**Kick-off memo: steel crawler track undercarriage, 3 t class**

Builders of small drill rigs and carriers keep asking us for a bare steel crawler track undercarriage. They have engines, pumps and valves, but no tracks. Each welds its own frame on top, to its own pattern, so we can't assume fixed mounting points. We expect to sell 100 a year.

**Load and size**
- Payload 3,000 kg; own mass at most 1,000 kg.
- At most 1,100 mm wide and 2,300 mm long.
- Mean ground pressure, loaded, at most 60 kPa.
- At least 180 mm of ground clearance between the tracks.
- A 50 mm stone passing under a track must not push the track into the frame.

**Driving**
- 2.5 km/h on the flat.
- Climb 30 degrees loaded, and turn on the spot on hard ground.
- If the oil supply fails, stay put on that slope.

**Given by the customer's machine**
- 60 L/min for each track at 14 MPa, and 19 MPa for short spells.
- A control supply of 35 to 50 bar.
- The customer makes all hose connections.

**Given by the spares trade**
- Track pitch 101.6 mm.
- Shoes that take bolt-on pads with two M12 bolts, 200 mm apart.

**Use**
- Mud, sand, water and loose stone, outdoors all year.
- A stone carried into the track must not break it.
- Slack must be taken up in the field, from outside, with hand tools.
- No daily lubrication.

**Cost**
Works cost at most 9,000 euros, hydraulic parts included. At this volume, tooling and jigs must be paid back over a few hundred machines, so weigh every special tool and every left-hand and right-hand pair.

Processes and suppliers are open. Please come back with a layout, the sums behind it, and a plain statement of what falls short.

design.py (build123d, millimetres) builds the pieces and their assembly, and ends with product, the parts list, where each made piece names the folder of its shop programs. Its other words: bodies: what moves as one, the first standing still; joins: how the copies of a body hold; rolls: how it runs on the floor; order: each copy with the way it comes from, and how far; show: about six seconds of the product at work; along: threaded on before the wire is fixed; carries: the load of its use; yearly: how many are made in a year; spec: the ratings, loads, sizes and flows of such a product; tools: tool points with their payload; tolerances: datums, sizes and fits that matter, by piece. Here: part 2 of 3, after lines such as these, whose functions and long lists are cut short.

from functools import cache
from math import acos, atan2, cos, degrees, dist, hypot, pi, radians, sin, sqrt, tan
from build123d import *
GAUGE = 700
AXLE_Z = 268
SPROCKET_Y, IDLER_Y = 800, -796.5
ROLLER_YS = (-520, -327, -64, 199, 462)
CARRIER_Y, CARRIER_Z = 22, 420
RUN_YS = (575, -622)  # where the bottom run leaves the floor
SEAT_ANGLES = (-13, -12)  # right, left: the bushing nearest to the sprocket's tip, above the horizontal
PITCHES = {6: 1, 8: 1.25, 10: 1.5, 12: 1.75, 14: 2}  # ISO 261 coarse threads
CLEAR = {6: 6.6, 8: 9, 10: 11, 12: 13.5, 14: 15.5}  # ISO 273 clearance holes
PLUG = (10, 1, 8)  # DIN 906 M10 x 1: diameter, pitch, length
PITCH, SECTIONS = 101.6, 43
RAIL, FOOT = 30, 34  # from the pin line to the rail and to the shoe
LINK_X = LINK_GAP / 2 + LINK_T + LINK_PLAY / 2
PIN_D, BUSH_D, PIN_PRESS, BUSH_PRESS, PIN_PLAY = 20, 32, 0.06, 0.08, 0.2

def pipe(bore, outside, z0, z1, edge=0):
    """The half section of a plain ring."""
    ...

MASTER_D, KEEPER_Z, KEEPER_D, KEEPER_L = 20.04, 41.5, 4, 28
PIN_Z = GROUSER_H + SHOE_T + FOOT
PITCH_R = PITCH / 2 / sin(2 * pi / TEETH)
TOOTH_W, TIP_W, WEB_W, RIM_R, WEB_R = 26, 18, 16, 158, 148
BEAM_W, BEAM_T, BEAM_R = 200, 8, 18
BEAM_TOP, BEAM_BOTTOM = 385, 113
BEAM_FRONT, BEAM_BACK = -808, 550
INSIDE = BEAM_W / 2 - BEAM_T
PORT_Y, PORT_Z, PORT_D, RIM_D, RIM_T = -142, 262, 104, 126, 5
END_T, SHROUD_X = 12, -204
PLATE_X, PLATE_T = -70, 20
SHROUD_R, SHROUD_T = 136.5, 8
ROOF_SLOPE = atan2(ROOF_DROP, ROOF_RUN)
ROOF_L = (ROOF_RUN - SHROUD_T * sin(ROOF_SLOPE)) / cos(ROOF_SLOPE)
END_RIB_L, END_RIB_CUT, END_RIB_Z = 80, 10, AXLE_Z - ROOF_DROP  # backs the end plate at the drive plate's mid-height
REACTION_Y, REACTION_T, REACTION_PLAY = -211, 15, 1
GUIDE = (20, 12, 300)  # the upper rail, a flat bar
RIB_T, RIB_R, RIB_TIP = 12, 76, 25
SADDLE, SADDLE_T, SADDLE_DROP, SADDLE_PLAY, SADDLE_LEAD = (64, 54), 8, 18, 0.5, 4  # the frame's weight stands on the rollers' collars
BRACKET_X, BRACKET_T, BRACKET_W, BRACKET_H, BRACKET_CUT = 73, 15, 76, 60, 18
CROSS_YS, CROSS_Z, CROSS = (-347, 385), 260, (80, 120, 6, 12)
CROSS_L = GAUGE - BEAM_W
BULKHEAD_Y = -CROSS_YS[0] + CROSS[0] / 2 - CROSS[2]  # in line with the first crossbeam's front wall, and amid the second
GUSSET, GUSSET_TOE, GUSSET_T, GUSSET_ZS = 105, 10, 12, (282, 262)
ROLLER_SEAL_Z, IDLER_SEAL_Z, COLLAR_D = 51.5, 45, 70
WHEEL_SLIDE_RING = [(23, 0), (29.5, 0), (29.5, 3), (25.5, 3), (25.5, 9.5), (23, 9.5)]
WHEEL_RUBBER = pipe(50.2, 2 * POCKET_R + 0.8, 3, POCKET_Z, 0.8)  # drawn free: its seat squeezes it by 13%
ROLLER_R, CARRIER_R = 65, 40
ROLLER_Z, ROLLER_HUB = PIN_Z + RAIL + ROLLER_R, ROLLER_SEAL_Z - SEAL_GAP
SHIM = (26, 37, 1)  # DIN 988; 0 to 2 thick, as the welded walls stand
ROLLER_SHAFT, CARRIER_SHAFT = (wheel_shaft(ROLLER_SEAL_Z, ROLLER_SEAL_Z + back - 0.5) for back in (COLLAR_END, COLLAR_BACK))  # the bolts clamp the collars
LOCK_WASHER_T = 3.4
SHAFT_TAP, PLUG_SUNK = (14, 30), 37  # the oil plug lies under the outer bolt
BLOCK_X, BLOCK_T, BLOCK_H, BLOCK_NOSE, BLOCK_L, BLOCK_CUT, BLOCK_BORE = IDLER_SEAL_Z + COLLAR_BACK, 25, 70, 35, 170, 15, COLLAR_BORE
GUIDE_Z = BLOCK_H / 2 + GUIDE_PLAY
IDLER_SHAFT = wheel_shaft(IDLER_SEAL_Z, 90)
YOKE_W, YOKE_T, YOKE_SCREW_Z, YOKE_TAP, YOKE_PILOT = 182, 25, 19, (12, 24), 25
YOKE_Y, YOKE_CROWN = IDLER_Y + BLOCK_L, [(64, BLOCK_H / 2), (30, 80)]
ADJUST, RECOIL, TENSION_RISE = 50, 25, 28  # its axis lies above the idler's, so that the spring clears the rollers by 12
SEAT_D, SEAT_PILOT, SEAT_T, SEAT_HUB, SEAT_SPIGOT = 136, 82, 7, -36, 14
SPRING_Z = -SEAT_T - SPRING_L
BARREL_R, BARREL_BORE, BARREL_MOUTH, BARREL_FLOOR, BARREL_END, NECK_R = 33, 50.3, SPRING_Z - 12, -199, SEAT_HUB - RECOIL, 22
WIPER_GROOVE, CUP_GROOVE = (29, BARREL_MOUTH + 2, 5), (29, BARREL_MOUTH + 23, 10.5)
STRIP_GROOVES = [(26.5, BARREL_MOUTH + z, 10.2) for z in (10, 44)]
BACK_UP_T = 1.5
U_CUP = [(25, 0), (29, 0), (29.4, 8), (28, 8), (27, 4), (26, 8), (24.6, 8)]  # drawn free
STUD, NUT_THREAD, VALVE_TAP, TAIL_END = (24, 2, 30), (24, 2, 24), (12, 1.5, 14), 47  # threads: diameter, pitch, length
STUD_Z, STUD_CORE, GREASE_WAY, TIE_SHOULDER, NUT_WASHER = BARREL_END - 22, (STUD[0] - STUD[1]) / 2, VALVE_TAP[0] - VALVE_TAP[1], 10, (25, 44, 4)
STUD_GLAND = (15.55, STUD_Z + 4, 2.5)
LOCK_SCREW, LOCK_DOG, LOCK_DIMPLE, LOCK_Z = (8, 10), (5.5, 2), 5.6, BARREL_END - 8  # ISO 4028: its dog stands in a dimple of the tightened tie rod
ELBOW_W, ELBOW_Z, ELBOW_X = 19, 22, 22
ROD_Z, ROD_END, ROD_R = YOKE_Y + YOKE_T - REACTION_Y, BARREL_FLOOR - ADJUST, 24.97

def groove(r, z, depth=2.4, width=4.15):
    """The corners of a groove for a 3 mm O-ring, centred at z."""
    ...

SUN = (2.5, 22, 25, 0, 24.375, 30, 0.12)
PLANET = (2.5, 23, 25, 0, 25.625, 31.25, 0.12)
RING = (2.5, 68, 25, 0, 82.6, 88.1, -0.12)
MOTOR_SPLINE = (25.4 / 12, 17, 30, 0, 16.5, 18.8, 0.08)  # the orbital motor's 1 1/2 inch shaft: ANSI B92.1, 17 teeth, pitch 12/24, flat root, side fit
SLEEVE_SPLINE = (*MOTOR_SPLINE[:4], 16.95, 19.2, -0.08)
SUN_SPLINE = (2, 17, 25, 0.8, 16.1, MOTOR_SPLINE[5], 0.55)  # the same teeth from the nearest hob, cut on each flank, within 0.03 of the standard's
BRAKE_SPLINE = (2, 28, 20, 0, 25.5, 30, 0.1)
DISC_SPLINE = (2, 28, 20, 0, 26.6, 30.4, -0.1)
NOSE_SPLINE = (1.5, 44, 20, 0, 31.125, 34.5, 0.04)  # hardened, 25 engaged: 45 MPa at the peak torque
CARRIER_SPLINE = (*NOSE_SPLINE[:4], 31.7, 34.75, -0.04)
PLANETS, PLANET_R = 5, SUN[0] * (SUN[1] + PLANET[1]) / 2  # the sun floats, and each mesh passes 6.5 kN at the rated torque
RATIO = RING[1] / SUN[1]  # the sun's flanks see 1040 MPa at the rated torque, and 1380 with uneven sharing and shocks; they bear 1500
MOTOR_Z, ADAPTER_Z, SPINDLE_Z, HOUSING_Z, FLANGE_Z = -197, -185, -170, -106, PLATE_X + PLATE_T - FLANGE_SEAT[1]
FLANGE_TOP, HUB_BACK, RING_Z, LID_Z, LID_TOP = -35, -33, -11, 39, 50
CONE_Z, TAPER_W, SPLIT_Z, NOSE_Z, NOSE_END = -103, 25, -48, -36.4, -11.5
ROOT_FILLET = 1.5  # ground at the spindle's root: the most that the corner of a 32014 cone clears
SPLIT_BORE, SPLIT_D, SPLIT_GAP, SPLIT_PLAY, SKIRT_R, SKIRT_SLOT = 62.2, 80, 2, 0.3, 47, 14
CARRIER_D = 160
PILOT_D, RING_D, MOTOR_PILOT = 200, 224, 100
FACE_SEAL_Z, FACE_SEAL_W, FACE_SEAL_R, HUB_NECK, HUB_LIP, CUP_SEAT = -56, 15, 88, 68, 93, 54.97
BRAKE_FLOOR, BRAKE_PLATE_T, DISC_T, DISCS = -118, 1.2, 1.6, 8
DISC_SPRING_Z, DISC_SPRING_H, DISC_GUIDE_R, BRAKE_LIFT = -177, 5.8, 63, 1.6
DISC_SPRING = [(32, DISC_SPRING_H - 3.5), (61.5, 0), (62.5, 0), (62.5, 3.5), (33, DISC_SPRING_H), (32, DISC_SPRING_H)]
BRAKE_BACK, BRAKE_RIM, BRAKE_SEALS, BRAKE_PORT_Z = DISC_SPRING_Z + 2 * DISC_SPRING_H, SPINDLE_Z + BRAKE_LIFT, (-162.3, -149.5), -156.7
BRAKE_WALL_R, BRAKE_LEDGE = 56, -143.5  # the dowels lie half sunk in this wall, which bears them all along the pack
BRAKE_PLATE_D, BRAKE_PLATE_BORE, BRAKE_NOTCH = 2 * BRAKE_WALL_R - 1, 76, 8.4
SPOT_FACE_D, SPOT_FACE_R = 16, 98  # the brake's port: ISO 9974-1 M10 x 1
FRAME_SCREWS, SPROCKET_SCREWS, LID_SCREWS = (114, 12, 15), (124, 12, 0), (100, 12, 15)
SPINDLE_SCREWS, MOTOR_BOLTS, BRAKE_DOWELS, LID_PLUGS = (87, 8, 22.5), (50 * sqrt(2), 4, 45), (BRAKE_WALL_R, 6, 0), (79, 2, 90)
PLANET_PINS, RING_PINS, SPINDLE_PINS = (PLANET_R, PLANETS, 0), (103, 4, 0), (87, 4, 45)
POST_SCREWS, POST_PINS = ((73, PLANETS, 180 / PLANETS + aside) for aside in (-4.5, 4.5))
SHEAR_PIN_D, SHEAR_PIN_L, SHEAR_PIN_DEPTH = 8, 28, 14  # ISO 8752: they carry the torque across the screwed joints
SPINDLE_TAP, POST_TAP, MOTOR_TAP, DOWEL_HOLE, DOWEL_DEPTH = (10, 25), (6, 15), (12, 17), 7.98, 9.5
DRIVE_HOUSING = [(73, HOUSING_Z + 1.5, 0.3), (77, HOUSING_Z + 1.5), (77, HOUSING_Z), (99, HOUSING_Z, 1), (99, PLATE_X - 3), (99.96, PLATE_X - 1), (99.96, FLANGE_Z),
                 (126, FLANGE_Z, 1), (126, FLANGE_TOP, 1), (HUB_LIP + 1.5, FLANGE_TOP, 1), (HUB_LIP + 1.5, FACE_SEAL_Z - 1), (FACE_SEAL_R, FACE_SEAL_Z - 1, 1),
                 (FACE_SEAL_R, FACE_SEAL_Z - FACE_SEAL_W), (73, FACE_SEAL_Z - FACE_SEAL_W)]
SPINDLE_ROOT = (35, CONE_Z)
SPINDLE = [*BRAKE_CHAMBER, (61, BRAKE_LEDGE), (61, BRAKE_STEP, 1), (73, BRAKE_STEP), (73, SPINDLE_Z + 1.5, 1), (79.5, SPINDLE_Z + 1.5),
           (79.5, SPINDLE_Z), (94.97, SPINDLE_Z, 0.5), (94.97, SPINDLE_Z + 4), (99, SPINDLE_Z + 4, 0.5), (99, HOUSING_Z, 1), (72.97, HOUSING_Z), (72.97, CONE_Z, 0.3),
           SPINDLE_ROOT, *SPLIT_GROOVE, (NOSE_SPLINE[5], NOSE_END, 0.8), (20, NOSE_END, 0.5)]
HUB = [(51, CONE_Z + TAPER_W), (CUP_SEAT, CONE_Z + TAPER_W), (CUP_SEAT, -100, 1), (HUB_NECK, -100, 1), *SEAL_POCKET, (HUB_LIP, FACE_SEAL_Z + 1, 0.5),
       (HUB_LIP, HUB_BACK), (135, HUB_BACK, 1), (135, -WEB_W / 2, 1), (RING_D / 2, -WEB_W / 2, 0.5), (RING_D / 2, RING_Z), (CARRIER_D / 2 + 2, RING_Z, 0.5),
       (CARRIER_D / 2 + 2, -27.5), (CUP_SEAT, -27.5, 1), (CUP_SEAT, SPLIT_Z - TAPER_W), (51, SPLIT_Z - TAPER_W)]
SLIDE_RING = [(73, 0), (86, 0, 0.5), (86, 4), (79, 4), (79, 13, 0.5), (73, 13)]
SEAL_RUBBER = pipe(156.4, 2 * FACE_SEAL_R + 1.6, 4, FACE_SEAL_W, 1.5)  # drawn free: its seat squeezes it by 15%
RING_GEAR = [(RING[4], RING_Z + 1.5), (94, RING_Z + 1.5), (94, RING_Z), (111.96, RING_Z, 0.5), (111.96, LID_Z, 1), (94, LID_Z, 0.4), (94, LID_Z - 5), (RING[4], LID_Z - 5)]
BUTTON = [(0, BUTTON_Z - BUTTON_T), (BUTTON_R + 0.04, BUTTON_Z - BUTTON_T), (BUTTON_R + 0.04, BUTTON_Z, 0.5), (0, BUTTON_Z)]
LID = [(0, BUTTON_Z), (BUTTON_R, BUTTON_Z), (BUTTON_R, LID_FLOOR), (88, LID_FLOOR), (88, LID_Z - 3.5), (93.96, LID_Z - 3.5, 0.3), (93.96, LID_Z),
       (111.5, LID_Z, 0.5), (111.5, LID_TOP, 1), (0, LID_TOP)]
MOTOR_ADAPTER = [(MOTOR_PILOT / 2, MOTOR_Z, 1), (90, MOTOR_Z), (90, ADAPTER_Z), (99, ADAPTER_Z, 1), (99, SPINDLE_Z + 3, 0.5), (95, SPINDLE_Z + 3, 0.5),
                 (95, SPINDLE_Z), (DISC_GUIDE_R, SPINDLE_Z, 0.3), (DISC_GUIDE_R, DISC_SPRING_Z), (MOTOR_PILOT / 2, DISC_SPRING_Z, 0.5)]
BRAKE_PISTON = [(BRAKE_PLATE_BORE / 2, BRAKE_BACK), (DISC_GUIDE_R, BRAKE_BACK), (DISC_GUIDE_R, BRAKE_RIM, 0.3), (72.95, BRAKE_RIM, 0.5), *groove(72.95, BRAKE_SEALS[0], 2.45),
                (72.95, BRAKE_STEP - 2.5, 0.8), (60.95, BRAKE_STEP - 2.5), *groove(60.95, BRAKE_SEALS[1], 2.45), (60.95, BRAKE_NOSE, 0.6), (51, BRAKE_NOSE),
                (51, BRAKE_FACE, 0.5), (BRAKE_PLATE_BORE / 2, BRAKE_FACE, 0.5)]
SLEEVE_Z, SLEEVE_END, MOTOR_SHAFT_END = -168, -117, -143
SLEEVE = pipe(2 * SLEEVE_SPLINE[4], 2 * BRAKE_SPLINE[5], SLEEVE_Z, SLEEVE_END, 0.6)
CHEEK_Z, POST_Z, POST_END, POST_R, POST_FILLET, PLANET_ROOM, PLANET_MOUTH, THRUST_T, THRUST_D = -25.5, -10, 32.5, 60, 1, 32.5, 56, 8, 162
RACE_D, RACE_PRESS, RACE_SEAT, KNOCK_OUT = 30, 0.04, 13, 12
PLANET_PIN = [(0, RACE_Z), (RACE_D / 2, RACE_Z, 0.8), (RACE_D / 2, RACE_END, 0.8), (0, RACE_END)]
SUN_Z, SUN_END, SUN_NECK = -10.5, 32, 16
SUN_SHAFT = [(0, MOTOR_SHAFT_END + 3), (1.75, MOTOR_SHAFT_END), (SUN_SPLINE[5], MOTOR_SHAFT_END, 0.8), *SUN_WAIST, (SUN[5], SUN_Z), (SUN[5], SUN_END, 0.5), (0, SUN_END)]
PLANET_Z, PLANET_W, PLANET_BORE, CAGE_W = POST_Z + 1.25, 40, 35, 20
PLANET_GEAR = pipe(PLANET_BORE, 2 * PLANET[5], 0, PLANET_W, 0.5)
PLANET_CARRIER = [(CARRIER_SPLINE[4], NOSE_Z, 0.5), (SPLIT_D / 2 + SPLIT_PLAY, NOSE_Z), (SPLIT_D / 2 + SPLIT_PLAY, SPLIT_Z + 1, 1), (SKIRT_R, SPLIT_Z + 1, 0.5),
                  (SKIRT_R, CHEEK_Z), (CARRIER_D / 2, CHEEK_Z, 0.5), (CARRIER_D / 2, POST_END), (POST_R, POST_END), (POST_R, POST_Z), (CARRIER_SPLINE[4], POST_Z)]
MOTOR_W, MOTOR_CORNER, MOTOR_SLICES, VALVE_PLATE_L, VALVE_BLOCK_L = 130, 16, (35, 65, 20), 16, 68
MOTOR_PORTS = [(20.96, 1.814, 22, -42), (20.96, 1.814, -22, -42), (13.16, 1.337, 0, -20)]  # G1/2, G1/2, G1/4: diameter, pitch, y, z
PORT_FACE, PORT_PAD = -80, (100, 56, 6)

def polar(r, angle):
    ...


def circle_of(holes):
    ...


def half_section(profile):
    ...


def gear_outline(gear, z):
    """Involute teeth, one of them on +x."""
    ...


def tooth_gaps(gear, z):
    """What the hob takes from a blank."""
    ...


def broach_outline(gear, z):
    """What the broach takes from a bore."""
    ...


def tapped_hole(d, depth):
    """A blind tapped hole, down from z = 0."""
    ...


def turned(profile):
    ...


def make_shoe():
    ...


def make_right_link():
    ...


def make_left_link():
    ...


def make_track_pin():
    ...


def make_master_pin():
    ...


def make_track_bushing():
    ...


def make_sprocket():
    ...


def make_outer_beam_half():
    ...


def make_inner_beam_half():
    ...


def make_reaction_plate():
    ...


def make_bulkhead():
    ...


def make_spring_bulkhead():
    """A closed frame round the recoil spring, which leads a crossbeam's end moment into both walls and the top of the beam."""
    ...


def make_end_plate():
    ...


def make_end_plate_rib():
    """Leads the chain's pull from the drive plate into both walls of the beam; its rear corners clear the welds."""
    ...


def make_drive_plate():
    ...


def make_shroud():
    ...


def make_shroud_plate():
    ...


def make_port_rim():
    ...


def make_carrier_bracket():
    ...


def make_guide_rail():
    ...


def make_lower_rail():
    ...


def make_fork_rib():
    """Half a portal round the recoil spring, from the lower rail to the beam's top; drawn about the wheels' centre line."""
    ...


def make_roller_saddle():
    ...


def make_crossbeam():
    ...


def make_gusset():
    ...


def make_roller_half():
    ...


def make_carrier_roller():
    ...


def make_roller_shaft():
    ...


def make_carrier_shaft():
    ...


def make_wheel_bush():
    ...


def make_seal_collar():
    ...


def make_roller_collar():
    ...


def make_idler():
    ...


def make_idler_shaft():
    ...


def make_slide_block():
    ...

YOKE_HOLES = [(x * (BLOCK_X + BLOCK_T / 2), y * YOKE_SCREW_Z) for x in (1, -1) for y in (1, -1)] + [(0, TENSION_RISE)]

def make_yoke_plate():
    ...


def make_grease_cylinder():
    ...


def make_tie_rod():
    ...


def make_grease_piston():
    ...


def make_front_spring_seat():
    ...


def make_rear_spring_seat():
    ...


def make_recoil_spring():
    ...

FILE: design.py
# ---- Travel drive
def make_drive_housing():
    with BuildPart() as housing:
        revolve(half_section(DRIVE_HOUSING), Axis.Z)
        with Locations([(x, y, FLANGE_TOP) for x, y in circle_of(FRAME_SCREWS)]):
            Hole(12 / 2)
        with Locations([Pos(x, y, HOUSING_Z) * Rot(180, 0, 0) for x, y in circle_of(SPINDLE_SCREWS)]):
            add(tapped_hole(*SPINDLE_TAP), mode=Mode.SUBTRACT)
        with Locations([Pos(x, y, HOUSING_Z) * Rot(180, 0, 0) for x, y in circle_of(SPINDLE_PINS)]):
            Hole(SHEAR_PIN_D / 2, SHEAR_PIN_DEPTH)
    return housing.part


BRAKE_PORT = [(0, 2), (SPOT_FACE_D / 2, 2), (SPOT_FACE_D / 2, 0), (5, 0), (5, -10), (4.5, -10), (4.5, -13), (1.5, -14.8), (1.5, -27), (0, -27)]
BRAKE_PORT_AT = Pos(-SPOT_FACE_R, 0, BRAKE_PORT_Z) * Rot(0, -90, 0)


def make_spindle():
    with BuildPart() as spindle:
        revolve(half_section(SPINDLE), Axis.Z)
        fillet(spindle.edges().sort_by_distance((0, *SPINDLE_ROOT))[0], ROOT_FILLET)
        extrude(tooth_gaps(NOSE_SPLINE, NOSE_Z), NOSE_END - NOSE_Z, mode=Mode.SUBTRACT)
        for holes, d in ((SPINDLE_SCREWS, CLEAR[10]), (SPINDLE_PINS, SHEAR_PIN_D)):
            with Locations([(x, y, HOUSING_Z) for x, y in circle_of(holes)]):
                Hole(d / 2)
        with Locations([Pos(x, y, BRAKE_LEDGE) * Rot(180, 0, 0) for x, y in circle_of(BRAKE_DOWELS)]):
            Hole(DOWEL_HOLE / 2, BRAKE_FLOOR - BRAKE_LEDGE + DOWEL_DEPTH + 0.5)
        with Locations(BRAKE_PORT_AT):
            add(turned(BRAKE_PORT), mode=Mode.SUBTRACT)
    return spindle.part


def make_hub():
    with BuildPart() as hub:
        revolve(half_section(HUB), Axis.Z)
        for holes, d in ((SPROCKET_SCREWS, 12), (LID_SCREWS, 8)):
            with Locations(circle_of(holes)):
                Hole(d / 2)
        with Locations([(x, y, RING_Z) for x, y in circle_of(RING_PINS)]):
            Hole(SHEAR_PIN_D / 2, SHEAR_PIN_DEPTH)
    return hub.part


def make_ring_gear():
    with BuildPart() as ring:
        revolve(half_section(RING_GEAR), Axis.Z)
        extrude(broach_outline(RING, RING_Z), LID_Z - RING_Z, dir=(0, 0, 1), mode=Mode.SUBTRACT)
        for holes, d in ((LID_SCREWS, CLEAR[8]), (RING_PINS, SHEAR_PIN_D)):
            with Locations(circle_of(holes)):
                Hole(d / 2)
    return ring.part


def make_gearbox_lid():
    with BuildPart() as lid:
        revolve(half_section(LID), Axis.Z)
        with Locations([(x, y, LID_TOP) for x, y in circle_of(LID_SCREWS)]):
            CounterSinkHole(CLEAR[8] / 2, 18 / 2, counter_sink_angle=90)
        with Locations(circle_of(LID_PLUGS)):
            Hole(PLUG[0] / 2)
    return lid.part


def make_thrust_button():
    return turned(BUTTON)


def motor_pad():
    with BuildSketch() as pad:
        RectangleRounded(MOTOR_W + 4, MOTOR_W + 4, MOTOR_CORNER)
    return pad.sketch


def make_motor_adapter():
    with BuildPart() as adapter:
        revolve(half_section(MOTOR_ADAPTER), Axis.Z)
        with BuildSketch(Plane.XY.offset(MOTOR_Z)):
            Circle(PILOT_D / 2)
            add(motor_pad(), mode=Mode.SUBTRACT)
        extrude(amount=ADAPTER_Z - MOTOR_Z, mode=Mode.SUBTRACT)
        with Locations([(x, y, ADAPTER_Z) for x, y in circle_of(SPINDLE_SCREWS)]):
            Hole(CLEAR[10] / 2)
        with Locations([Pos(x, y, MOTOR_Z) * Rot(180, 0, 0) for x, y in circle_of(MOTOR_BOLTS)]):
            add(tapped_hole(*MOTOR_TAP), mode=Mode.SUBTRACT)  # blind, as they lie inside the O-ring
    return adapter.part


def make_brake_piston():
    return turned(BRAKE_PISTON)


def make_brake_plate():
    r, count, first = BRAKE_DOWELS
    with BuildPart() as plate:
        with BuildSketch():
            Circle(BRAKE_PLATE_D / 2)
            Circle(BRAKE_PLATE_BORE / 2, mode=Mode.SUBTRACT)
            with PolarLocations(r + 5, count, first):
                SlotCenterToCenter(10, BRAKE_NOTCH, mode=Mode.SUBTRACT)
        extrude(amount=BRAKE_PLATE_T)
    return plate.part


def make_splined_sleeve():
    with BuildPart() as sleeve:
        revolve(half_section(SLEEVE), Axis.Z)
        extrude(tooth_gaps(BRAKE_SPLINE, SLEEVE_Z), SLEEVE_END - SLEEVE_Z, mode=Mode.SUBTRACT)
        extrude(broach_outline(SLEEVE_SPLINE, SLEEVE_Z), SLEEVE_END - SLEEVE_Z, dir=(0, 0, 1), mode=Mode.SUBTRACT)
    return sleeve.part


def make_sun_shaft():
    with BuildPart() as shaft:
        revolve(half_section(SUN_SHAFT), Axis.Z)
        extrude(tooth_gaps(SUN, SUN_Z), SUN_END - SUN_Z, mode=Mode.SUBTRACT)
        extrude(tooth_gaps(SUN_SPLINE, MOTOR_SHAFT_END), SLEEVE_END - MOTOR_SHAFT_END, mode=Mode.SUBTRACT)
    return shaft.part


def make_planet_gear():
    with BuildPart() as planet:
        revolve(half_section(PLANET_GEAR), Axis.Z)
        extrude(tooth_gaps(PLANET, 0), PLANET_W, mode=Mode.SUBTRACT)
    return planet.part


def make_planet_pin():
    return turned(PLANET_PIN)


def make_split_ring():
    with BuildPart() as half:
        with BuildSketch():
            Circle(SPLIT_D / 2)
            Rectangle(SKIRT_SLOT - 2 * SPLIT_PLAY, 2 * SKIRT_R - 2)
            Circle(SPLIT_BORE / 2, mode=Mode.SUBTRACT)
            with Locations((SPLIT_GAP / 2, 0)):
                Rectangle(SPLIT_D, 2 * SKIRT_R, align=(Align.MIN, Align.CENTER), mode=Mode.INTERSECT)
        extrude(amount=NOSE_Z - SPLIT_Z)
    return half.part


def planet_room():
    with BuildPart() as room:
        with BuildSketch(Plane.XY.offset(POST_Z)):
            Circle(PLANET_ROOM)
            Rectangle(PLANET_R, PLANET_MOUTH, align=(Align.MIN, Align.CENTER))
        extrude(amount=POST_END - POST_Z)
        fillet(room.edges().group_by(Axis.Z)[0], POST_FILLET)
    return room.part


def make_planet_carrier():
    room = planet_room()
    with BuildPart() as carrier:
        revolve(half_section(PLANET_CARRIER), Axis.Z)
        extrude(broach_outline(CARRIER_SPLINE, NOSE_Z), POST_Z - NOSE_Z, dir=(0, 0, 1), mode=Mode.SUBTRACT)
        with BuildSketch(Plane.XY.offset(SPLIT_Z)):
            Rectangle(SKIRT_SLOT, CARRIER_D)
        extrude(amount=NOSE_Z - SPLIT_Z, mode=Mode.SUBTRACT)
        with PolarLocations(*PLANET_PINS):
            add(room, mode=Mode.SUBTRACT)
        with Locations([(x, y, POST_Z) for x, y in circle_of(PLANET_PINS)]):
            CounterBoreHole(KNOCK_OUT / 2, (RACE_D - RACE_PRESS) / 2, RACE_SEAT)
        with Locations([(x, y, POST_END) for x, y in circle_of(POST_SCREWS)]):
            add(tapped_hole(*POST_TAP), mode=Mode.SUBTRACT)
        with Locations([(x, y, POST_END) for x, y in circle_of(POST_PINS)]):
            Hole(SHEAR_PIN_D / 2, SHEAR_PIN_L - THRUST_T)
    return carrier.part


def make_thrust_plate():
    with BuildPart() as plate:
        with BuildSketch():
            Circle(THRUST_D / 2)
        extrude(amount=THRUST_T)
        with Locations(circle_of(PLANET_PINS)):
            Hole((RACE_D - RACE_PRESS) / 2)
        with Locations([(x, y, THRUST_T) for x, y in circle_of(POST_SCREWS)]):
            CounterSinkHole(CLEAR[6] / 2, 13.5 / 2, counter_sink_angle=90)
        with Locations(circle_of(POST_PINS)):
            Hole(SHEAR_PIN_D / 2)
    return plate.part


# ---- Bought parts
def hexagon(flats, z):
    with BuildSketch(Plane.XY.offset(z)) as sketch:
        RegularPolygon(flats / 2, 6, major_radius=False)
    return sketch.sketch


def make_socket_part(profile, key, depth):
    """A screw or plug with a hexagon socket in its top."""
    with BuildPart() as screw:
        revolve(half_section(profile), Axis.Z)
        extrude(hexagon(key, profile[-1][1]), -depth, mode=Mode.SUBTRACT)
    return screw.part


def make_cap_screw(d, length, head, key):
    return make_socket_part([(0, -length), (d / 2, -length, 0.6), (d / 2, 0), (head / 2, 0), (head / 2, d, d / 10), (0, d)], key, 0.55 * d)


def make_countersunk_screw(d, length, key):
    return make_socket_part([(0, -length), (d / 2, -length, d / 10), (d / 2, -0.62 * d), (1.12 * d, 0), (0, 0)], key, 0.44 * d)


def make_plug(d, length, key):
    return make_socket_part([(0, -length), (d / 2, -length, 0.6), (d / 2, 0), (0, 0)], key, length / 2)


def make_hex_part(profile, flats, z0, z1):
    """A bolt, nut or valve with a hexagon from z0 to z1."""
    with BuildPart() as piece:
        revolve(half_section(profile), Axis.Z)
        with BuildSketch(Plane.XY.offset(z0)):
            Circle(flats)
            RegularPolygon(flats / 2, 6, major_radius=False, mode=Mode.SUBTRACT)
        extrude(amount=z1 - z0, mode=Mode.SUBTRACT)
    return piece.part


def make_hex_bolt(d, length, flats, head):
    return make_hex_part([(0, -length), (d / 2, -length, 0.6), (d / 2, 0), (0.57 * flats, 0), (0.57 * flats, head, d / 8), (0, head)], flats, 0, head)


def make_grease_valve():
    return make_hex_part([(1.5, -12), (6, -12, 0.6), (6, 0), (10.8, 0), (10.8, 26, 1.6), (2.5, 26), (2.5, 31), (3.3, 32), (3.3, 35, 1), (0, 35), (0, 20), (1.5, 20)], 19, 0, 26)


def make_grease_elbow():
    with BuildPart() as elbow:
        with BuildSketch():
            with Locations((-ELBOW_W / 2, 0)):
                Rectangle(ELBOW_W / 2 + ELBOW_X, ELBOW_W, align=(Align.MIN, Align.CENTER))
        extrude(amount=ELBOW_Z + ELBOW_W / 2)
        revolve(half_section([(0, -12), (6, -12, 0.6), (6, 0), (0, 0)]), Axis.Z)
        revolve(half_section([(0, -12), (2, -12), (2, ELBOW_Z + 3), (0, ELBOW_Z + 3)]), Axis.Z, mode=Mode.SUBTRACT)
        with Locations(Pos(ELBOW_X, 0, ELBOW_Z) * Rot(0, 90, 0)):
            CounterBoreHole(1.5, VALVE_TAP[0] / 2, VALVE_TAP[2], ELBOW_X)
    return elbow.part


def make_lock_screw():
    (d, length), (dog, tip) = LOCK_SCREW, LOCK_DOG
    return make_socket_part([(0, -length), (dog / 2, -length), (dog / 2, tip - length), (d / 2, tip - length, 0.6), (d / 2, 0), (0, 0)], 4, 3)


def make_cut_ring(bore, outside, width):
    """A PTFE ring, cut through once so that it curls into its groove."""
    with BuildPart() as ring:
        with BuildSketch():
            Circle(outside / 2)
            Circle(bore / 2, mode=Mode.SUBTRACT)
            Rectangle(outside, width / 5, align=(Align.MIN, Align.CENTER), mode=Mode.SUBTRACT)
        extrude(amount=width)
    return ring.part


def make_friction_disc():
    with BuildPart() as disc:
        with BuildSketch():
            Circle(51)
            add(gear_outline(DISC_SPLINE, 0), mode=Mode.SUBTRACT)
        extrude(amount=DISC_T)
    return disc.part


def make_motor_slice(length):
    with BuildPart() as block:
        with BuildSketch():
            RectangleRounded(MOTOR_W, MOTOR_W, MOTOR_CORNER)
            with Locations(circle_of(MOTOR_BOLTS)):
                Circle(CLEAR[12] / 2, mode=Mode.SUBTRACT)
        extrude(amount=-length)
        chamfer([edge for face in block.faces().filter_by(Axis.Z) for edge in face.outer_wire().edges()], 0.6)
    return block.part


def make_motor_housing():
    with BuildPart() as housing:
        for k, length in enumerate(MOTOR_SLICES):
            add(Pos(0, 0, -sum(MOTOR_SLICES[:k])) * make_motor_slice(length))
        revolve(half_section([(0, 0), (49.97, 0), *groove(49.97, 5, 2.47), (49.97, 10, 0.8), (0, 10)]), Axis.Z)
        revolve(half_section([(0, -100.1), (30.05, -100.1), (30.05, -19.9), (22.55, -19.9), (22.55, 10), (0, 10)]), Axis.Z, mode=Mode.SUBTRACT)
    return housing.part


def make_motor_valve_housing():
    with BuildPart() as housing:
        add(make_motor_slice(VALVE_BLOCK_L))
        revolve(half_section([(0, -VALVE_BLOCK_L - 16), (52, -VALVE_BLOCK_L - 16, 3), (54, -VALVE_BLOCK_L), (0, -VALVE_BLOCK_L)]), Axis.Z)
        with BuildSketch(Plane.YZ.offset(PORT_FACE)):
            with Locations((0, -VALVE_BLOCK_L / 2)):
                RectangleRounded(*PORT_PAD)
        extrude(amount=20)
        for d, _, y, z in MOTOR_PORTS:
            with Locations(Pos(PORT_FACE, y, z) * Rot(0, -90, 0)):
                Hole(d / 2, 18)
    return housing.part


def make_motor_shaft():
    shoulder, end = SLEEVE_Z - MOTOR_Z, MOTOR_SHAFT_END - MOTOR_Z
    with BuildPart() as shaft:
        revolve(half_section([(0, -100), (30, -100), (30, -20), (22.5, -20), (22.5, shoulder), (MOTOR_SPLINE[5], shoulder), (MOTOR_SPLINE[5], end, 0.8), (0, end)]), Axis.Z)
        extrude(tooth_gaps(MOTOR_SPLINE, shoulder), end - shoulder, mode=Mode.SUBTRACT)
    return shaft.part


# ---- Where the chain lies: its pins as (y, z)
def solve(error, low, high):
    """Where a rising function passes zero."""
    for _ in range(20):
        middle = (low + high) / 2
        low, high = (low, middle) if error(middle) > 0 else (middle, high)
    return high

def pin_line(seat, crest, sag):
    """Once round, from the bushing at the angle seat on the sprocket: down, along the floor, up the idler and back over the carrier roller."""
    def arc(y, start, end):
        return [(y + u, AXLE_Z + v) for k in range(121) for u, v in [polar(PITCH_R, start + (end - start) * k / 120)]]

    def ramp(run):
        return degrees(atan2(AXLE_Z - PIN_Z, run) + acos(PITCH_R / hypot(run, AXLE_Z - PIN_Z))) - 90

    def span(start, dip):
        (y, z), top = start, AXLE_Z + PITCH_R + crest
        return [(y + (CARRIER_Y - y) * q, z + (top - z) * q * q - 4 * dip * q * (1 - q)) for k in range(1, 31) for q in [k / 30]]

    idler = arc(IDLER_Y, 270 - ramp(RUN_YS[1] - IDLER_Y), 90)
    sprocket = arc(SPROCKET_Y, 90 + degrees(4 * sag / (SPROCKET_Y - CARRIER_Y)), seat - 20)
    return [*arc(SPROCKET_Y, seat, ramp(SPROCKET_Y - RUN_YS[0]) - 90), *((y, PIN_Z) for y in RUN_YS), *idler, *span(idler[-1], 0), *span(sprocket[0], sag)[-2::-1], *sprocket]


def stepped(line):
    """Pins one pitch apart along a line."""
    pins = [line[0]]
    for a, b in zip(line, line[1:]):
        while dist(pins[-1], b) >= PITCH:
            way = [(q - p) / dist(a, b) for p, q in zip(a, b)]
            ahead = sum((c - p) * w for c, p, w in zip(pins[-1], a, way))
            run = ahead + sqrt(PITCH ** 2 - dist(pins[-1], a) ** 2 + ahead ** 2)
            pins.append((a[0] + run * way[0], a[1] + run * way[1]))
    return pins


def carrier_gap(pins):
    """Between the rails of the top run and the carrier roller."""
    gaps = []
    for (y0, z0), (y1, z1) in zip(pins, pins[1:]):
        share = min(max(((CARRIER_Y - y0) * (y1 - y0) + (CARRIER_Z - z0) * (z1 - z0)) / PITCH ** 2, 0), 1)
        gaps.append(dist((y0 + share * (y1 - y0), z0 + share * (z1 - z0)), (CARRIER_Y, CARRIER_Z)))
    return min(gaps) - RAIL - CARRIER_R


def sprocket_angle(pin):
    return degrees(atan2(pin[1] - AXLE_Z, pin[0] - SPROCKET_Y))


@cache
def chain(seat):
    """Each section's bushing and heading, with the chain closed and lying on the carrier roller."""
    crest, sag = 45, 8
    for _ in range(4):
        crest = solve(lambda c: carrier_gap(stepped(pin_line(seat, c, sag))) - 0.05, 25, 60)
        sag = solve(lambda s: sprocket_angle(stepped(pin_line(seat, crest, s))[SECTIONS]) - seat, -10, 40)
    pins = stepped(pin_line(seat, crest, sag))
    return [(a, degrees(atan2(b[1] - a[1], b[0] - a[0]))) for a, b in zip(pins, pins[1:])]


def turned_to(a, b):
    """The angle from heading a to heading b."""
    return (b - a + 180) % 360 - 180


def chain_bends(seat):
    """The angle at the bushing of each section: the first against the sprocket, the others against the section before."""
    headings = [seat] + [heading for _, heading in chain(seat)]
    return [turned_to(a, b) for a, b in zip(headings, headings[1:])]


# ---- Places in a side unit
SIDES = [Pos(GAUGE / 2, 0, 0), Rot(0, 0, 180) * Pos(GAUGE / 2, 0, 0)]
FLIP = Rot(180, 0, 0)


def across(x, y, z):
    """The piece's z points outward, its y up."""
    return Location(Plane((x, y, z), x_dir=(0, 1, 0), z_dir=(1, 0, 0)))


def upright(y, z):
    """The piece's z points to the idler, its y up."""
    return Pos(0, y, z) * Rot(90, 0, 0)


def up(z):
    return Pos(0, 0, z)


def at_holes(holes, z):
    return [Pos(x, y, z) for x, y in circle_of(holes)]


def at_ends(places, z):
    return [place * end * up(z) for place in places for end in (Location(), FLIP)]


def each_side(piece, *places):
    return [piece.moved(side * place) for side in SIDES for place in places]


DRIVE, IDLER_AT = across(0, SPROCKET_Y, AXLE_Z), across(0, IDLER_Y, AXLE_Z)
TENSIONER = Pos(0, REACTION_Y, AXLE_Z + TENSION_RISE) * Rot(-90, 0, 0)
YOKE = Pos(0, YOKE_Y, AXLE_Z) * Rot(-90, 0, 180)
ROLLERS = [across(0, y, ROLLER_Z) for y in ROLLER_YS] + [across(0, CARRIER_Y, CARRIER_Z)]
MASTER = 21  # the section that ends in the master pin


def in_drive(piece, *places, ratio=0):
    """Copies in both drives; ratio: turns of the piece for one of the sprocket."""
    return [piece.moved(side * DRIVE * place * Rot(0, 0, ratio * seat)) for side, seat in zip(SIDES, SEAT_ANGLES) for place in places]


def on_hub(piece, *places):
    return [piece.moved(side * DRIVE * Rot(0, 0, seat) * place) for side, seat in zip(SIDES, SEAT_ANGLES) for place in places]


def on_chain(piece, place, sections=range(SECTIONS)):
    return [piece.moved(side * across(0, *chain(seat)[k][0]) * Rot(0, 0, chain(seat)[k][1]) * place) for side, seat in zip(SIDES, SEAT_ANGLES) for k in sections]


def o_ring(bore, cord):
    with BuildPart() as ring:
        Torus((bore + cord) / 2, cord / 2)
    return ring.part


if __name__ == "__main__":
    lower_rails = [Pos(INSIDE, 0, AXLE_Z - GUIDE_Z) * Rot(0, 180, 0), Pos(-INSIDE, 0, AXLE_Z - GUIDE_Z - GUIDE[1])]
    rib_y = BEAM_FRONT + GUIDE[2]
    saddles = [roller * up(z) for roller in ROLLERS[:-1] for z in (INSIDE - SADDLE_T, -INSIDE)]
    seal_planes = at_ends(ROLLERS, ROLLER_SEAL_Z) + at_ends([IDLER_AT], IDLER_SEAL_Z)
    roller_plugs = [roller * up(shaft[-1][1] - PLUG_SUNK) for roller, shaft in zip(ROLLERS, [ROLLER_SHAFT] * len(ROLLER_YS) + [CARRIER_SHAFT])]
    wheel_bush = make_wheel_bush()
    roof = Pos(SHROUD_X, SPROCKET_Y, AXLE_Z + SHROUD_R - SHROUD_T) * Rot(degrees(ROOF_SLOPE), 0, 0) * Pos(0, -ROOF_L, 0)
    bolt_seats = at_ends(ROLLERS[:-1], BEAM_W / 2) + at_ends(ROLLERS[-1:], BRACKET_X + BRACKET_T)
    valve_plate_z = MOTOR_Z - sum(MOTOR_SLICES)
    motor_end = valve_plate_z - VALVE_PLATE_L - VALVE_BLOCK_L
    ports = [Pos(PORT_FACE, y, motor_end + VALVE_BLOCK_L + z) * Rot(0, -90, 0) for _, _, y, z in MOTOR_PORTS]
    planet_seats = [at * Rot(0, 0, 360 * k / PLANETS * (1 - RING[1] / PLANET[1])) for k, at in enumerate(at_holes(PLANET_PINS, PLANET_Z))]
    shear_pin = turned(pipe(5, SHEAR_PIN_D + PIN_PRESS, -SHEAR_PIN_L / 2, SHEAR_PIN_L / 2, 0.5))
    gusset_corners = [(-1, 0, 0), (1, 0, 90), (1, 1, 180), (-1, 1, 270)]
    m12 = make_cap_screw(12, 35, 18, 10)
    assembly = Compound(children=[
        *each_side(make_outer_beam_half(), Location()),  # Outer beam half
        *each_side(make_inner_beam_half(), Location()),  # Inner beam half
        *each_side(make_reaction_plate(), upright(REACTION_Y + REACTION_T, AXLE_Z)),  # Reaction plate
        *each_side(make_bulkhead(), upright(BULKHEAD_Y + BEAM_T, AXLE_Z)),  # Bulkhead
        *each_side(make_spring_bulkhead(), upright(-BULKHEAD_Y, AXLE_Z)),  # Spring bulkhead
        *each_side(make_end_plate(), upright(BEAM_BACK + END_T, 0)),  # End plate
        *each_side(make_end_plate_rib(), Pos(0, BEAM_BACK, END_RIB_Z - BEAM_T / 2)),  # End plate rib
        *each_side(make_drive_plate(), DRIVE * up(PLATE_X)),  # Drive plate
        *each_side(make_shroud(), DRIVE * up(SHROUD_X)),  # Shroud
        *each_side(make_shroud_plate(), roof, up(SHROUD_T - 2 * SHROUD_R) * roof),  # Shroud plate
        *each_side(make_port_rim(), across(BEAM_W / 2, PORT_Y, PORT_Z)),  # Port rim
        *each_side(make_carrier_bracket(), *[across(x, CARRIER_Y, BEAM_TOP) for x in (BRACKET_X, -BRACKET_X - BRACKET_T)]),  # Carrier bracket
        *each_side(make_guide_rail(), *[Pos(x * (INSIDE - GUIDE[0] / 2), 0, 0) * upright(rib_y, AXLE_Z + GUIDE_Z + GUIDE[1] / 2) for x in (1, -1)]),  # Guide rail
        *each_side(make_lower_rail(), *lower_rails),  # Lower guide rail
        *each_side(make_fork_rib(), upright(rib_y + RIB_T, AXLE_Z), upright(rib_y, AXLE_Z) * Rot(0, 180, 0)),  # Fork rib
        *each_side(make_roller_saddle(), *saddles),  # Roller saddle
        *[Pos(0, y, CROSS_Z) * make_crossbeam() for y in CROSS_YS],  # Crossbeam
        *[Pos(x * CROSS_L / 2, CROSS_YS[k] + (0.5 - k) * CROSS[0], GUSSET_ZS[k]) * Rot(0, 0, turn) * make_gusset() for x, k, turn in gusset_corners],  # Gusset
        *each_side(make_roller_half(), *at_ends(ROLLERS[:-1], 0)),  # Bottom roller half
        *each_side(make_carrier_roller(), ROLLERS[-1]),  # Carrier roller
        *each_side(make_roller_shaft(), *ROLLERS[:-1]),  # Roller shaft
        *each_side(make_carrier_shaft(), ROLLERS[-1]),  # Carrier shaft
        *each_side(wheel_bush, *seal_planes[:-2]),  # Roller bush
        *each_side(turned(WHEEL_SLIDE_RING), *at_ends(seal_planes, 0)),  # Wheel seal slide ring
        *each_side(turned(WHEEL_RUBBER), *at_ends(seal_planes, 0)),  # Wheel seal rubber ring
        *each_side(make_roller_collar(), *seal_planes[:-4]),  # Roller collar
        *each_side(make_seal_collar(), *seal_planes[-4:]),  # Seal collar
        *each_side(turned(pipe(*SHIM[:2], -SHIM[2], 0)), *at_ends(ROLLERS[:-1], INSIDE)),  # Roller shim
        *each_side(make_plug(PLUG[0], PLUG[2], 5), *roller_plugs),  # Roller oil plug
        *each_side(turned(pipe(15.2, 30.7, 0, LOCK_WASHER_T)), *bolt_seats),  # Roller lock washer
        *each_side(make_hex_bolt(14, 35, 21, 8.8), *[seat * up(LOCK_WASHER_T) for seat in bolt_seats]),  # Roller bolt
        *each_side(make_idler(), IDLER_AT),  # Idler
        *each_side(make_idler_shaft(), IDLER_AT * Rot(0, 0, 90)),  # Idler shaft
        *each_side(wheel_bush, *seal_planes[-2:]),  # Idler bush
        *each_side(make_plug(PLUG[0], PLUG[2], 5), IDLER_AT * up(IDLER_SHAFT[-1][1])),  # Idler oil plug
        *each_side(make_slide_block(), *[at * FLIP for at in at_ends([IDLER_AT], BLOCK_X + BLOCK_T)]),  # Slide block
        *each_side(make_yoke_plate(), YOKE),  # Yoke plate
        *each_side(make_cap_screw(12, 45, 18, 10), *[YOKE * Pos(x, y, YOKE_T) for x, y in YOKE_HOLES[:-1]]),  # Yoke screw
        *each_side(make_countersunk_screw(12, 40, 8), TENSIONER * up(ROD_Z - YOKE_T) * FLIP),  # Piston screw
        *each_side(make_grease_piston(), TENSIONER),  # Grease piston
        *each_side(turned(pipe(49.5, 2 * WIPER_GROOVE[0] + 0.4, 0, WIPER_GROOVE[2])), TENSIONER * up(WIPER_GROOVE[1])),  # Piston wiper
        *each_side(make_cut_ring(50, 2 * STRIP_GROOVES[0][0], 10), *[TENSIONER * up(z) for _, z, _ in STRIP_GROOVES]),  # Piston guide strip
        *each_side(make_cut_ring(50, 2 * CUP_GROOVE[0], BACK_UP_T), TENSIONER * up(CUP_GROOVE[1])),  # Piston back-up ring
        *each_side(turned(U_CUP), TENSIONER * up(CUP_GROOVE[1] + BACK_UP_T)),  # Piston U-cup seal
        *each_side(make_grease_cylinder(), TENSIONER),  # Grease cylinder
        *each_side(make_tie_rod(), TENSIONER),  # Tie rod
        *each_side(o_ring(27.5, 2), TENSIONER * up(STUD_GLAND[1] + STUD_GLAND[2] / 2)),  # Tie rod O-ring
        *each_side(make_lock_screw(), TENSIONER * Pos(NECK_R, 0, LOCK_Z) * Rot(0, 90, 0)),  # Tie rod set screw
        *each_side(make_front_spring_seat(), TENSIONER),  # Front spring seat
        *each_side(make_recoil_spring(), TENSIONER * up(SPRING_Z)),  # Recoil spring
        *each_side(make_rear_spring_seat(), TENSIONER),  # Rear spring seat
        *each_side(turned(pipe(*NUT_WASHER[:2], 0, NUT_WASHER[2])), TENSIONER * up(SEAT_SPIGOT)),  # Preload washer
        *each_side(make_hex_part([(12, 0), (20.7, 0, 2), (20.7, NUT_THREAD[2], 2), (12, NUT_THREAD[2])], 36, 0, NUT_THREAD[2]), TENSIONER * up(SEAT_SPIGOT + NUT_WASHER[2])),  # Preload lock nut
        *each_side(make_grease_elbow(), TENSIONER * up(TAIL_END)),  # Grease elbow
        *each_side(make_grease_valve(), TENSIONER * Pos(ELBOW_X, 0, TAIL_END + ELBOW_Z) * Rot(0, 90, 0)),  # Grease valve
        *in_drive(make_drive_housing(), up(0)),  # Drive housing
        *in_drive(m12, *[at * FLIP for at in at_holes(FRAME_SCREWS, PLATE_X)]),  # Housing screw
        *in_drive(make_spindle(), up(0)),  # Spindle
        *in_drive(shear_pin, *at_holes(SPINDLE_PINS, HOUSING_Z)),  # Spindle spring pin
        *in_drive(o_ring(150, 2), up(HOUSING_Z + 0.75)),  # Housing O-ring
        *in_drive(turned(SLIDE_RING), *at_ends([up(FACE_SEAL_Z)], 0)),  # Face seal slide ring
        *in_drive(turned(SEAL_RUBBER), *at_ends([up(FACE_SEAL_Z)], 0)),  # Face seal rubber ring
        *in_drive(turned([(35, 0, ROOT_FILLET), (45, 0), (45, 3), (53, 3), (47.5, TAPER_W - 1), (35, TAPER_W - 1)]), up(CONE_Z), up(SPLIT_Z) * FLIP),  # Hub bearing cone
        *in_drive(turned([(52.25, 6), (55, 6), (55, TAPER_W, 1), (47.28, TAPER_W)]), up(CONE_Z), up(SPLIT_Z) * FLIP),  # Hub bearing cup
        *on_hub(make_hub(), up(0)),  # Hub
        *in_drive(make_split_ring(), up(SPLIT_Z), up(SPLIT_Z) * Rot(0, 0, 180)),  # Bearing split ring
        *in_drive(make_planet_carrier(), up(0)),  # Planet carrier
        *in_drive(make_planet_pin(), *at_holes(PLANET_PINS, 0)),  # Planet pin
        *in_drive(turned(pipe(30.1, 47, 0, 1)), *at_holes(PLANET_PINS, POST_Z), *at_holes(PLANET_PINS, POST_END - 1)),  # Planet thrust washer
        *in_drive(turned(pipe(RACE_D + 0.04, PLANET_BORE, 0, CAGE_W, 0.3)), *at_holes(PLANET_PINS, PLANET_Z), *at_holes(PLANET_PINS, PLANET_Z + CAGE_W)),  # Needle cage
        *in_drive(make_planet_gear(), *planet_seats, ratio=RING[1] / PLANET[1]),  # Planet gear
        *in_drive(make_sun_shaft(), up(0), ratio=-RATIO),  # Sun shaft
        *in_drive(make_thrust_plate(), up(POST_END)),  # Thrust plate
        *in_drive(make_countersunk_screw(6, 20, 4), *at_holes(POST_SCREWS, POST_END + THRUST_T)),  # Thrust plate screw
        *in_drive(shear_pin, *at_holes(POST_PINS, POST_END + THRUST_T - SHEAR_PIN_L / 2)),  # Carrier spring pin
        *on_hub(make_ring_gear(), up(0)),  # Ring gear
        *on_hub(shear_pin, *at_holes(RING_PINS, RING_Z)),  # Ring gear spring pin
        *on_hub(o_ring(184, 2), up(RING_Z + 0.75), up(LID_Z - 4.25)),  # Ring gear O-ring
        *on_hub(make_gearbox_lid(), up(0)),  # Gearbox lid
        *on_hub(make_thrust_button(), up(0)),  # Thrust button
        *on_hub(make_countersunk_screw(8, 80, 5), *at_holes(LID_SCREWS, LID_TOP)),  # Lid screw
        *on_hub(make_plug(PLUG[0], PLUG[2], 5), *at_holes(LID_PLUGS, LID_TOP)),  # Gearbox oil plug
        *on_hub(make_sprocket(), up(0)),  # Sprocket
        *on_hub(m12, *at_holes(SPROCKET_SCREWS, WEB_W / 2)),  # Sprocket screw
        *in_drive(make_splined_sleeve(), up(0), ratio=-RATIO),  # Splined sleeve
        *in_drive(turned([(0, 0), (4, 0, 0.8), (4, 35, 0.8), (0, 35)]), *[at * FLIP for at in at_holes(BRAKE_DOWELS, BRAKE_FLOOR + DOWEL_DEPTH)]),  # Brake dowel
        *in_drive(make_brake_plate(), *[up(BRAKE_FLOOR - BRAKE_PLATE_T - k * (BRAKE_PLATE_T + DISC_T)) for k in range(DISCS + 1)]),  # Brake plate
        *in_drive(make_friction_disc(), *[up(BRAKE_FLOOR - (k + 1) * (BRAKE_PLATE_T + DISC_T)) for k in range(DISCS)], ratio=-RATIO),  # Brake friction disc
        *in_drive(make_brake_piston(), up(0)),  # Brake piston
        *in_drive(o_ring(140.5, 3), up(BRAKE_SEALS[0])),  # Large brake O-ring
        *in_drive(o_ring(116.5, 3), up(BRAKE_SEALS[1])),  # Small brake O-ring
        *in_drive(turned(DISC_SPRING), up(DISC_SPRING_Z), up(BRAKE_BACK) * FLIP),  # Brake disc spring
        *in_drive(make_plug(PLUG[0], PLUG[2], 5), BRAKE_PORT_AT),  # Brake port plug
        *in_drive(o_ring(155, 2), up(SPINDLE_Z + 0.75)),  # Adapter O-ring
        *in_drive(make_motor_adapter(), up(0)),  # Motor adapter
        *in_drive(make_cap_screw(10, 100, 16, 8), *[at * FLIP for at in at_holes(SPINDLE_SCREWS, ADAPTER_Z)]),  # Spindle screw
        *in_drive(make_motor_housing(), up(MOTOR_Z)),  # Motor housing
        *in_drive(make_motor_slice(VALVE_PLATE_L), up(valve_plate_z)),  # Motor valve plate
        *in_drive(make_motor_valve_housing(), up(motor_end + VALVE_BLOCK_L)),  # Motor valve housing
        *in_drive(make_motor_shaft(), up(MOTOR_Z), ratio=-RATIO),  # Motor shaft
        *in_drive(o_ring(94.5, 3), up(MOTOR_Z + 5)),  # Motor O-ring
        *in_drive(make_plug(MOTOR_PORTS[0][0], 10, 10), *ports[:2]),  # Motor port plug
        *in_drive(make_plug(MOTOR_PORTS[2][0], 10, 6), ports[2]),  # Motor drain plug
        *in_drive(turned(pipe(13, 24, 0, 2.5)), *[at * FLIP for at in at_holes(MOTOR_BOLTS, motor_end)]),  # Motor washer
        *in_drive(make_cap_screw(12, 220, 18, 10), *[at * FLIP for at in at_holes(MOTOR_BOLTS, motor_end - 2.5)]),  # Motor bolt
        *on_chain(make_shoe(), Pos(PITCH / 2, FOOT, 0) * Rot(-90, 0, 0)),  # Track shoe
        *on_chain(make_right_link(), Pos(PITCH / 2, 0, LINK_X)),  # Right link
        *on_chain(make_left_link(), Pos(PITCH / 2, 0, -LINK_X)),  # Left link
        *on_chain(make_track_bushing(), Location()),  # Track bushing
        *on_chain(make_track_pin(), Pos(PITCH, 0, 0), [k for k in range(SECTIONS) if k != MASTER]),  # Track pin
        *on_chain(make_master_pin(), Pos(PITCH, 0, 0) * FLIP, [MASTER]),  # Master pin
        *on_chain(turned(pipe(2.4, KEEPER_D + PIN_PRESS, -KEEPER_L / 2, KEEPER_L / 2, 0.3)), Pos(PITCH, 0, -KEEPER_Z) * Rot(0, 90, 0), [MASTER]),  # Master pin keeper
    ])


# ---- The product
S355, C45, CRMO, CASE_STEEL, BORON, IRON = "structural steel S355", "steel C45", "alloy steel 42CrMo4", "case-hardening steel 16MnCr5", "bolt steel 23MnB4", "ductile iron"
MILL_SCALE, WEATHERED = "#3b3835 steel", "#5f4236 steel"  # the frame is left bare and oiled
MADE = [(S355, MILL_SCALE, ["Outer beam half", "Inner beam half", "Reaction plate", "Bulkhead", "End plate", "Drive plate", "Shroud plate", "Port rim",
                            "Carrier bracket", "Guide rail", "Lower guide rail", "Fork rib", "Roller saddle", "Crossbeam", "Gusset"]),
        (S355, WEATHERED, ["Shroud"]),
        (S355, "black paint", ["Slide block", "Yoke plate"]),
        (C45, "black paint", ["Bottom roller half", "Carrier roller", "Grease cylinder", "Front spring seat", "Rear spring seat", "Gearbox lid", "Motor adapter",
                              "Roller collar", "Seal collar"]),
        (C45, "steel", ["Thrust plate", "Brake plate", "Brake piston"]),
        (C45, "chrome", ["Grease piston"]),
        (CRMO, "black paint", ["Idler", "Sprocket", "Spindle", "Ring gear"]),
        (CRMO, "steel", ["Roller shaft", "Carrier shaft", "Idler shaft", "Tie rod", "Planet carrier", "Bearing split ring", "Track pin", "Master pin"]),
        (CASE_STEEL, "steel", ["Planet gear", "Planet pin", "Sun shaft", "Splined sleeve", "Track bushing"]),
        (BORON, "#2a2d32 paint", ["Track shoe"]),
        (CRMO, "#2a2d32 paint", ["Right link", "Left link"]),
        (IRON, "black paint", ["Drive housing", "Hub"]),
        ("phosphor bronze", "bronze", ["Idler bush", "Thrust button"]),
        ("spring steel", "black paint", ["Recoil spring"]),
        (S355, MILL_SCALE, ["End plate rib"]),
        ("structural steel S690QL", MILL_SCALE, ["Spring bulkhead"])]  # a spot turn brings its lower edge to the yield of S355
MOTOR = "hydraulic orbital motor 500 mL/rev 14 MPa 890 N m, through-bolted, spigot 100"
FACE_SEAL = "mechanical face seal 146 x 176 x 30 for two plain bores"  # a size of its kind, to be matched to the supplier's
WHEEL_SEAL = "mechanical face seal 46 x 62 x 22 for two plain bores"  # likewise
TAPER = "taper roller bearing 32014, 70 x 110 x 25"


def thread(male, d, pitch, start, end):
    return {"male": male, "d": d, "pitch": pitch, "from": start, "to": end}


def unit(name, grams, finish="steel", material="steel", **more):
    return {"bought": name, "grams": grams, "finish": finish, "material": material, **more}


def plug(size, d, pitch, length, grams):
    return unit(f"screw plug DIN 906 {size}, with sealant", grams, "zinc steel", threads=[thread(True, d, pitch, [0, 0, 0], [0, 0, -length])])


BOUGHT = {
    "Roller bolt": {"bought": "ISO4017 M14x35"},
    "Motor washer": {"bought": "ISO7089 M12"},
    "Preload washer": {"bought": "ISO7089 M24"},
    **{name: {"bought": size, "finish": "blackened steel"} for name, size in {  # all set with medium thread locker
        "Yoke screw": "ISO4762 M12x45", "Housing screw": "ISO4762 M12x35", "Sprocket screw": "ISO4762 M12x35", "Spindle screw": "ISO4762 M10x100",
        "Piston screw": "ISO10642 M12x40", "Thrust plate screw": "ISO10642 M6x20", "Lid screw": "ISO10642 M8x80", "Motor bolt": "ISO4762 M12x220"}.items()},
    **{f"{name} O-ring": {"bought": f"ORING {size}", "material": "rubber NBR"} for name, size in {
        "Tie rod": "27.5x2", "Housing": "150x2", "Ring gear": "184x2", "Large brake": "140.5x3", "Small brake": "116.5x3",
        "Adapter": "155x2", "Motor": "94.5x3"}.items()},
    "Wheel seal slide ring": unit(WHEEL_SEAL, 45),
    "Wheel seal rubber ring": unit(WHEEL_SEAL, 10, "black rubber", "rubber NBR"),
    "Roller shim": unit("shim ring DIN 988 26 x 37 x 1", 4),
    "Roller lock washer": unit("wedge-locking washer pair DIN 25201 M14, 15.2 x 30.7 x 3.4", 14, "zinc steel"),
    **{f"{name} spring pin": unit("spring pin ISO 8752 8 x 28", 6.5, "blackened steel", "spring steel") for name in ("Spindle", "Ring gear", "Carrier")},
    "Brake dowel": unit("hardened dowel pin ISO 8734 8 x 35", 14),
    "Master pin keeper": unit("spring pin ISO 8752 4 x 28", 1.7, "blackened steel", "spring steel"),
    "Piston wiper": unit("rod wiper 50 x 58 x 5, polyurethane", 4, "blue plastic", "TPU"),
    "Piston U-cup seal": unit("U-cup rod seal 50 x 58 x 8, polyurethane, 400 bar", 6, "blue plastic", "TPU"),
    "Piston back-up ring": unit("cut back-up ring 50 x 58 x 1.5, PTFE", 2, "white plastic", "PTFE", flexible=True),
    "Piston guide strip": unit("guide strip 10 x 1.5 for a 50 rod, PTFE with bronze", 7, "brown plastic", "PTFE", flexible=True),
    "Tie rod set screw": unit("dog point set screw ISO 4028 M8 x 10", 2.5, "blackened steel",
                              threads=[thread(True, LOCK_SCREW[0], PITCHES[LOCK_SCREW[0]], [0, 0, 0], [0, 0, LOCK_DOG[1] - LOCK_SCREW[1]])]),
    "Roller oil plug": plug("M10 x 1", *PLUG, 4),
    "Idler oil plug": plug("M10 x 1", *PLUG, 4),
    "Gearbox oil plug": plug("M10 x 1", *PLUG, 4),
    "Brake port plug": plug("M10 x 1", *PLUG, 4),
    "Motor port plug": plug("R1/2", *MOTOR_PORTS[0][:2], 10, 22),
    "Motor drain plug": plug("R1/4", *MOTOR_PORTS[2][:2], 10, 9),
    "Preload lock nut": unit("all-metal lock nut ISO 10513 M24 x 2", 125, "zinc steel", threads=[thread(False, *NUT_THREAD[:2], [0, 0, 0], [0, 0, NUT_THREAD[2]])]),
    "Grease elbow": unit("adjustable elbow adapter M12 x 1.5, male to female, 400 bar", 140, "zinc steel",
                         threads=[thread(True, *VALVE_TAP[:2], [0, 0, 0], [0, 0, -12]),
                                  thread(False, *VALVE_TAP[:2], [ELBOW_X, 0, ELBOW_Z], [ELBOW_X - VALVE_TAP[2], 0, ELBOW_Z])]),
    "Grease valve": unit("track adjuster grease valve M12 x 1.5 with nipple, ball check and bleed slot", 80, "zinc steel",
                         threads=[thread(True, *VALVE_TAP[:2], [0, 0, 0], [0, 0, -12])]),
    "Face seal slide ring": unit(FACE_SEAL, 390),
    "Face seal rubber ring": unit(FACE_SEAL, 65, "black rubber", "rubber NBR"),
    "Hub bearing cone": unit(TAPER, 560),
    "Hub bearing cup": unit(TAPER, 280),
    "Planet thrust washer": unit("thrust washer AS 3047", 8),
    "Needle cage": unit("needle roller bearing cage K 30 x 35 x 20", 22),
    "Brake friction disc": unit("wet friction disc 102 x 1.6, sintered bronze", 70, "bronze"),
    "Brake disc spring": unit("disc spring DIN 2093 C 125, 125 x 64 x 3.5, free height 8, 15 kN", 250, "blackened steel", "spring steel"),
    "Motor housing": unit(MOTOR, 10500, "#4a4d4c paint", "cast iron"),
    "Motor valve plate": unit(MOTOR, 1600),
    "Motor valve housing": unit(MOTOR, 8200, threads=[thread(False, d, pitch, [PORT_FACE, y, z], [PORT_FACE + 16, y, z]) for d, pitch, y, z in MOTOR_PORTS]),
    "Motor shaft": unit(MOTOR, 2000),
}
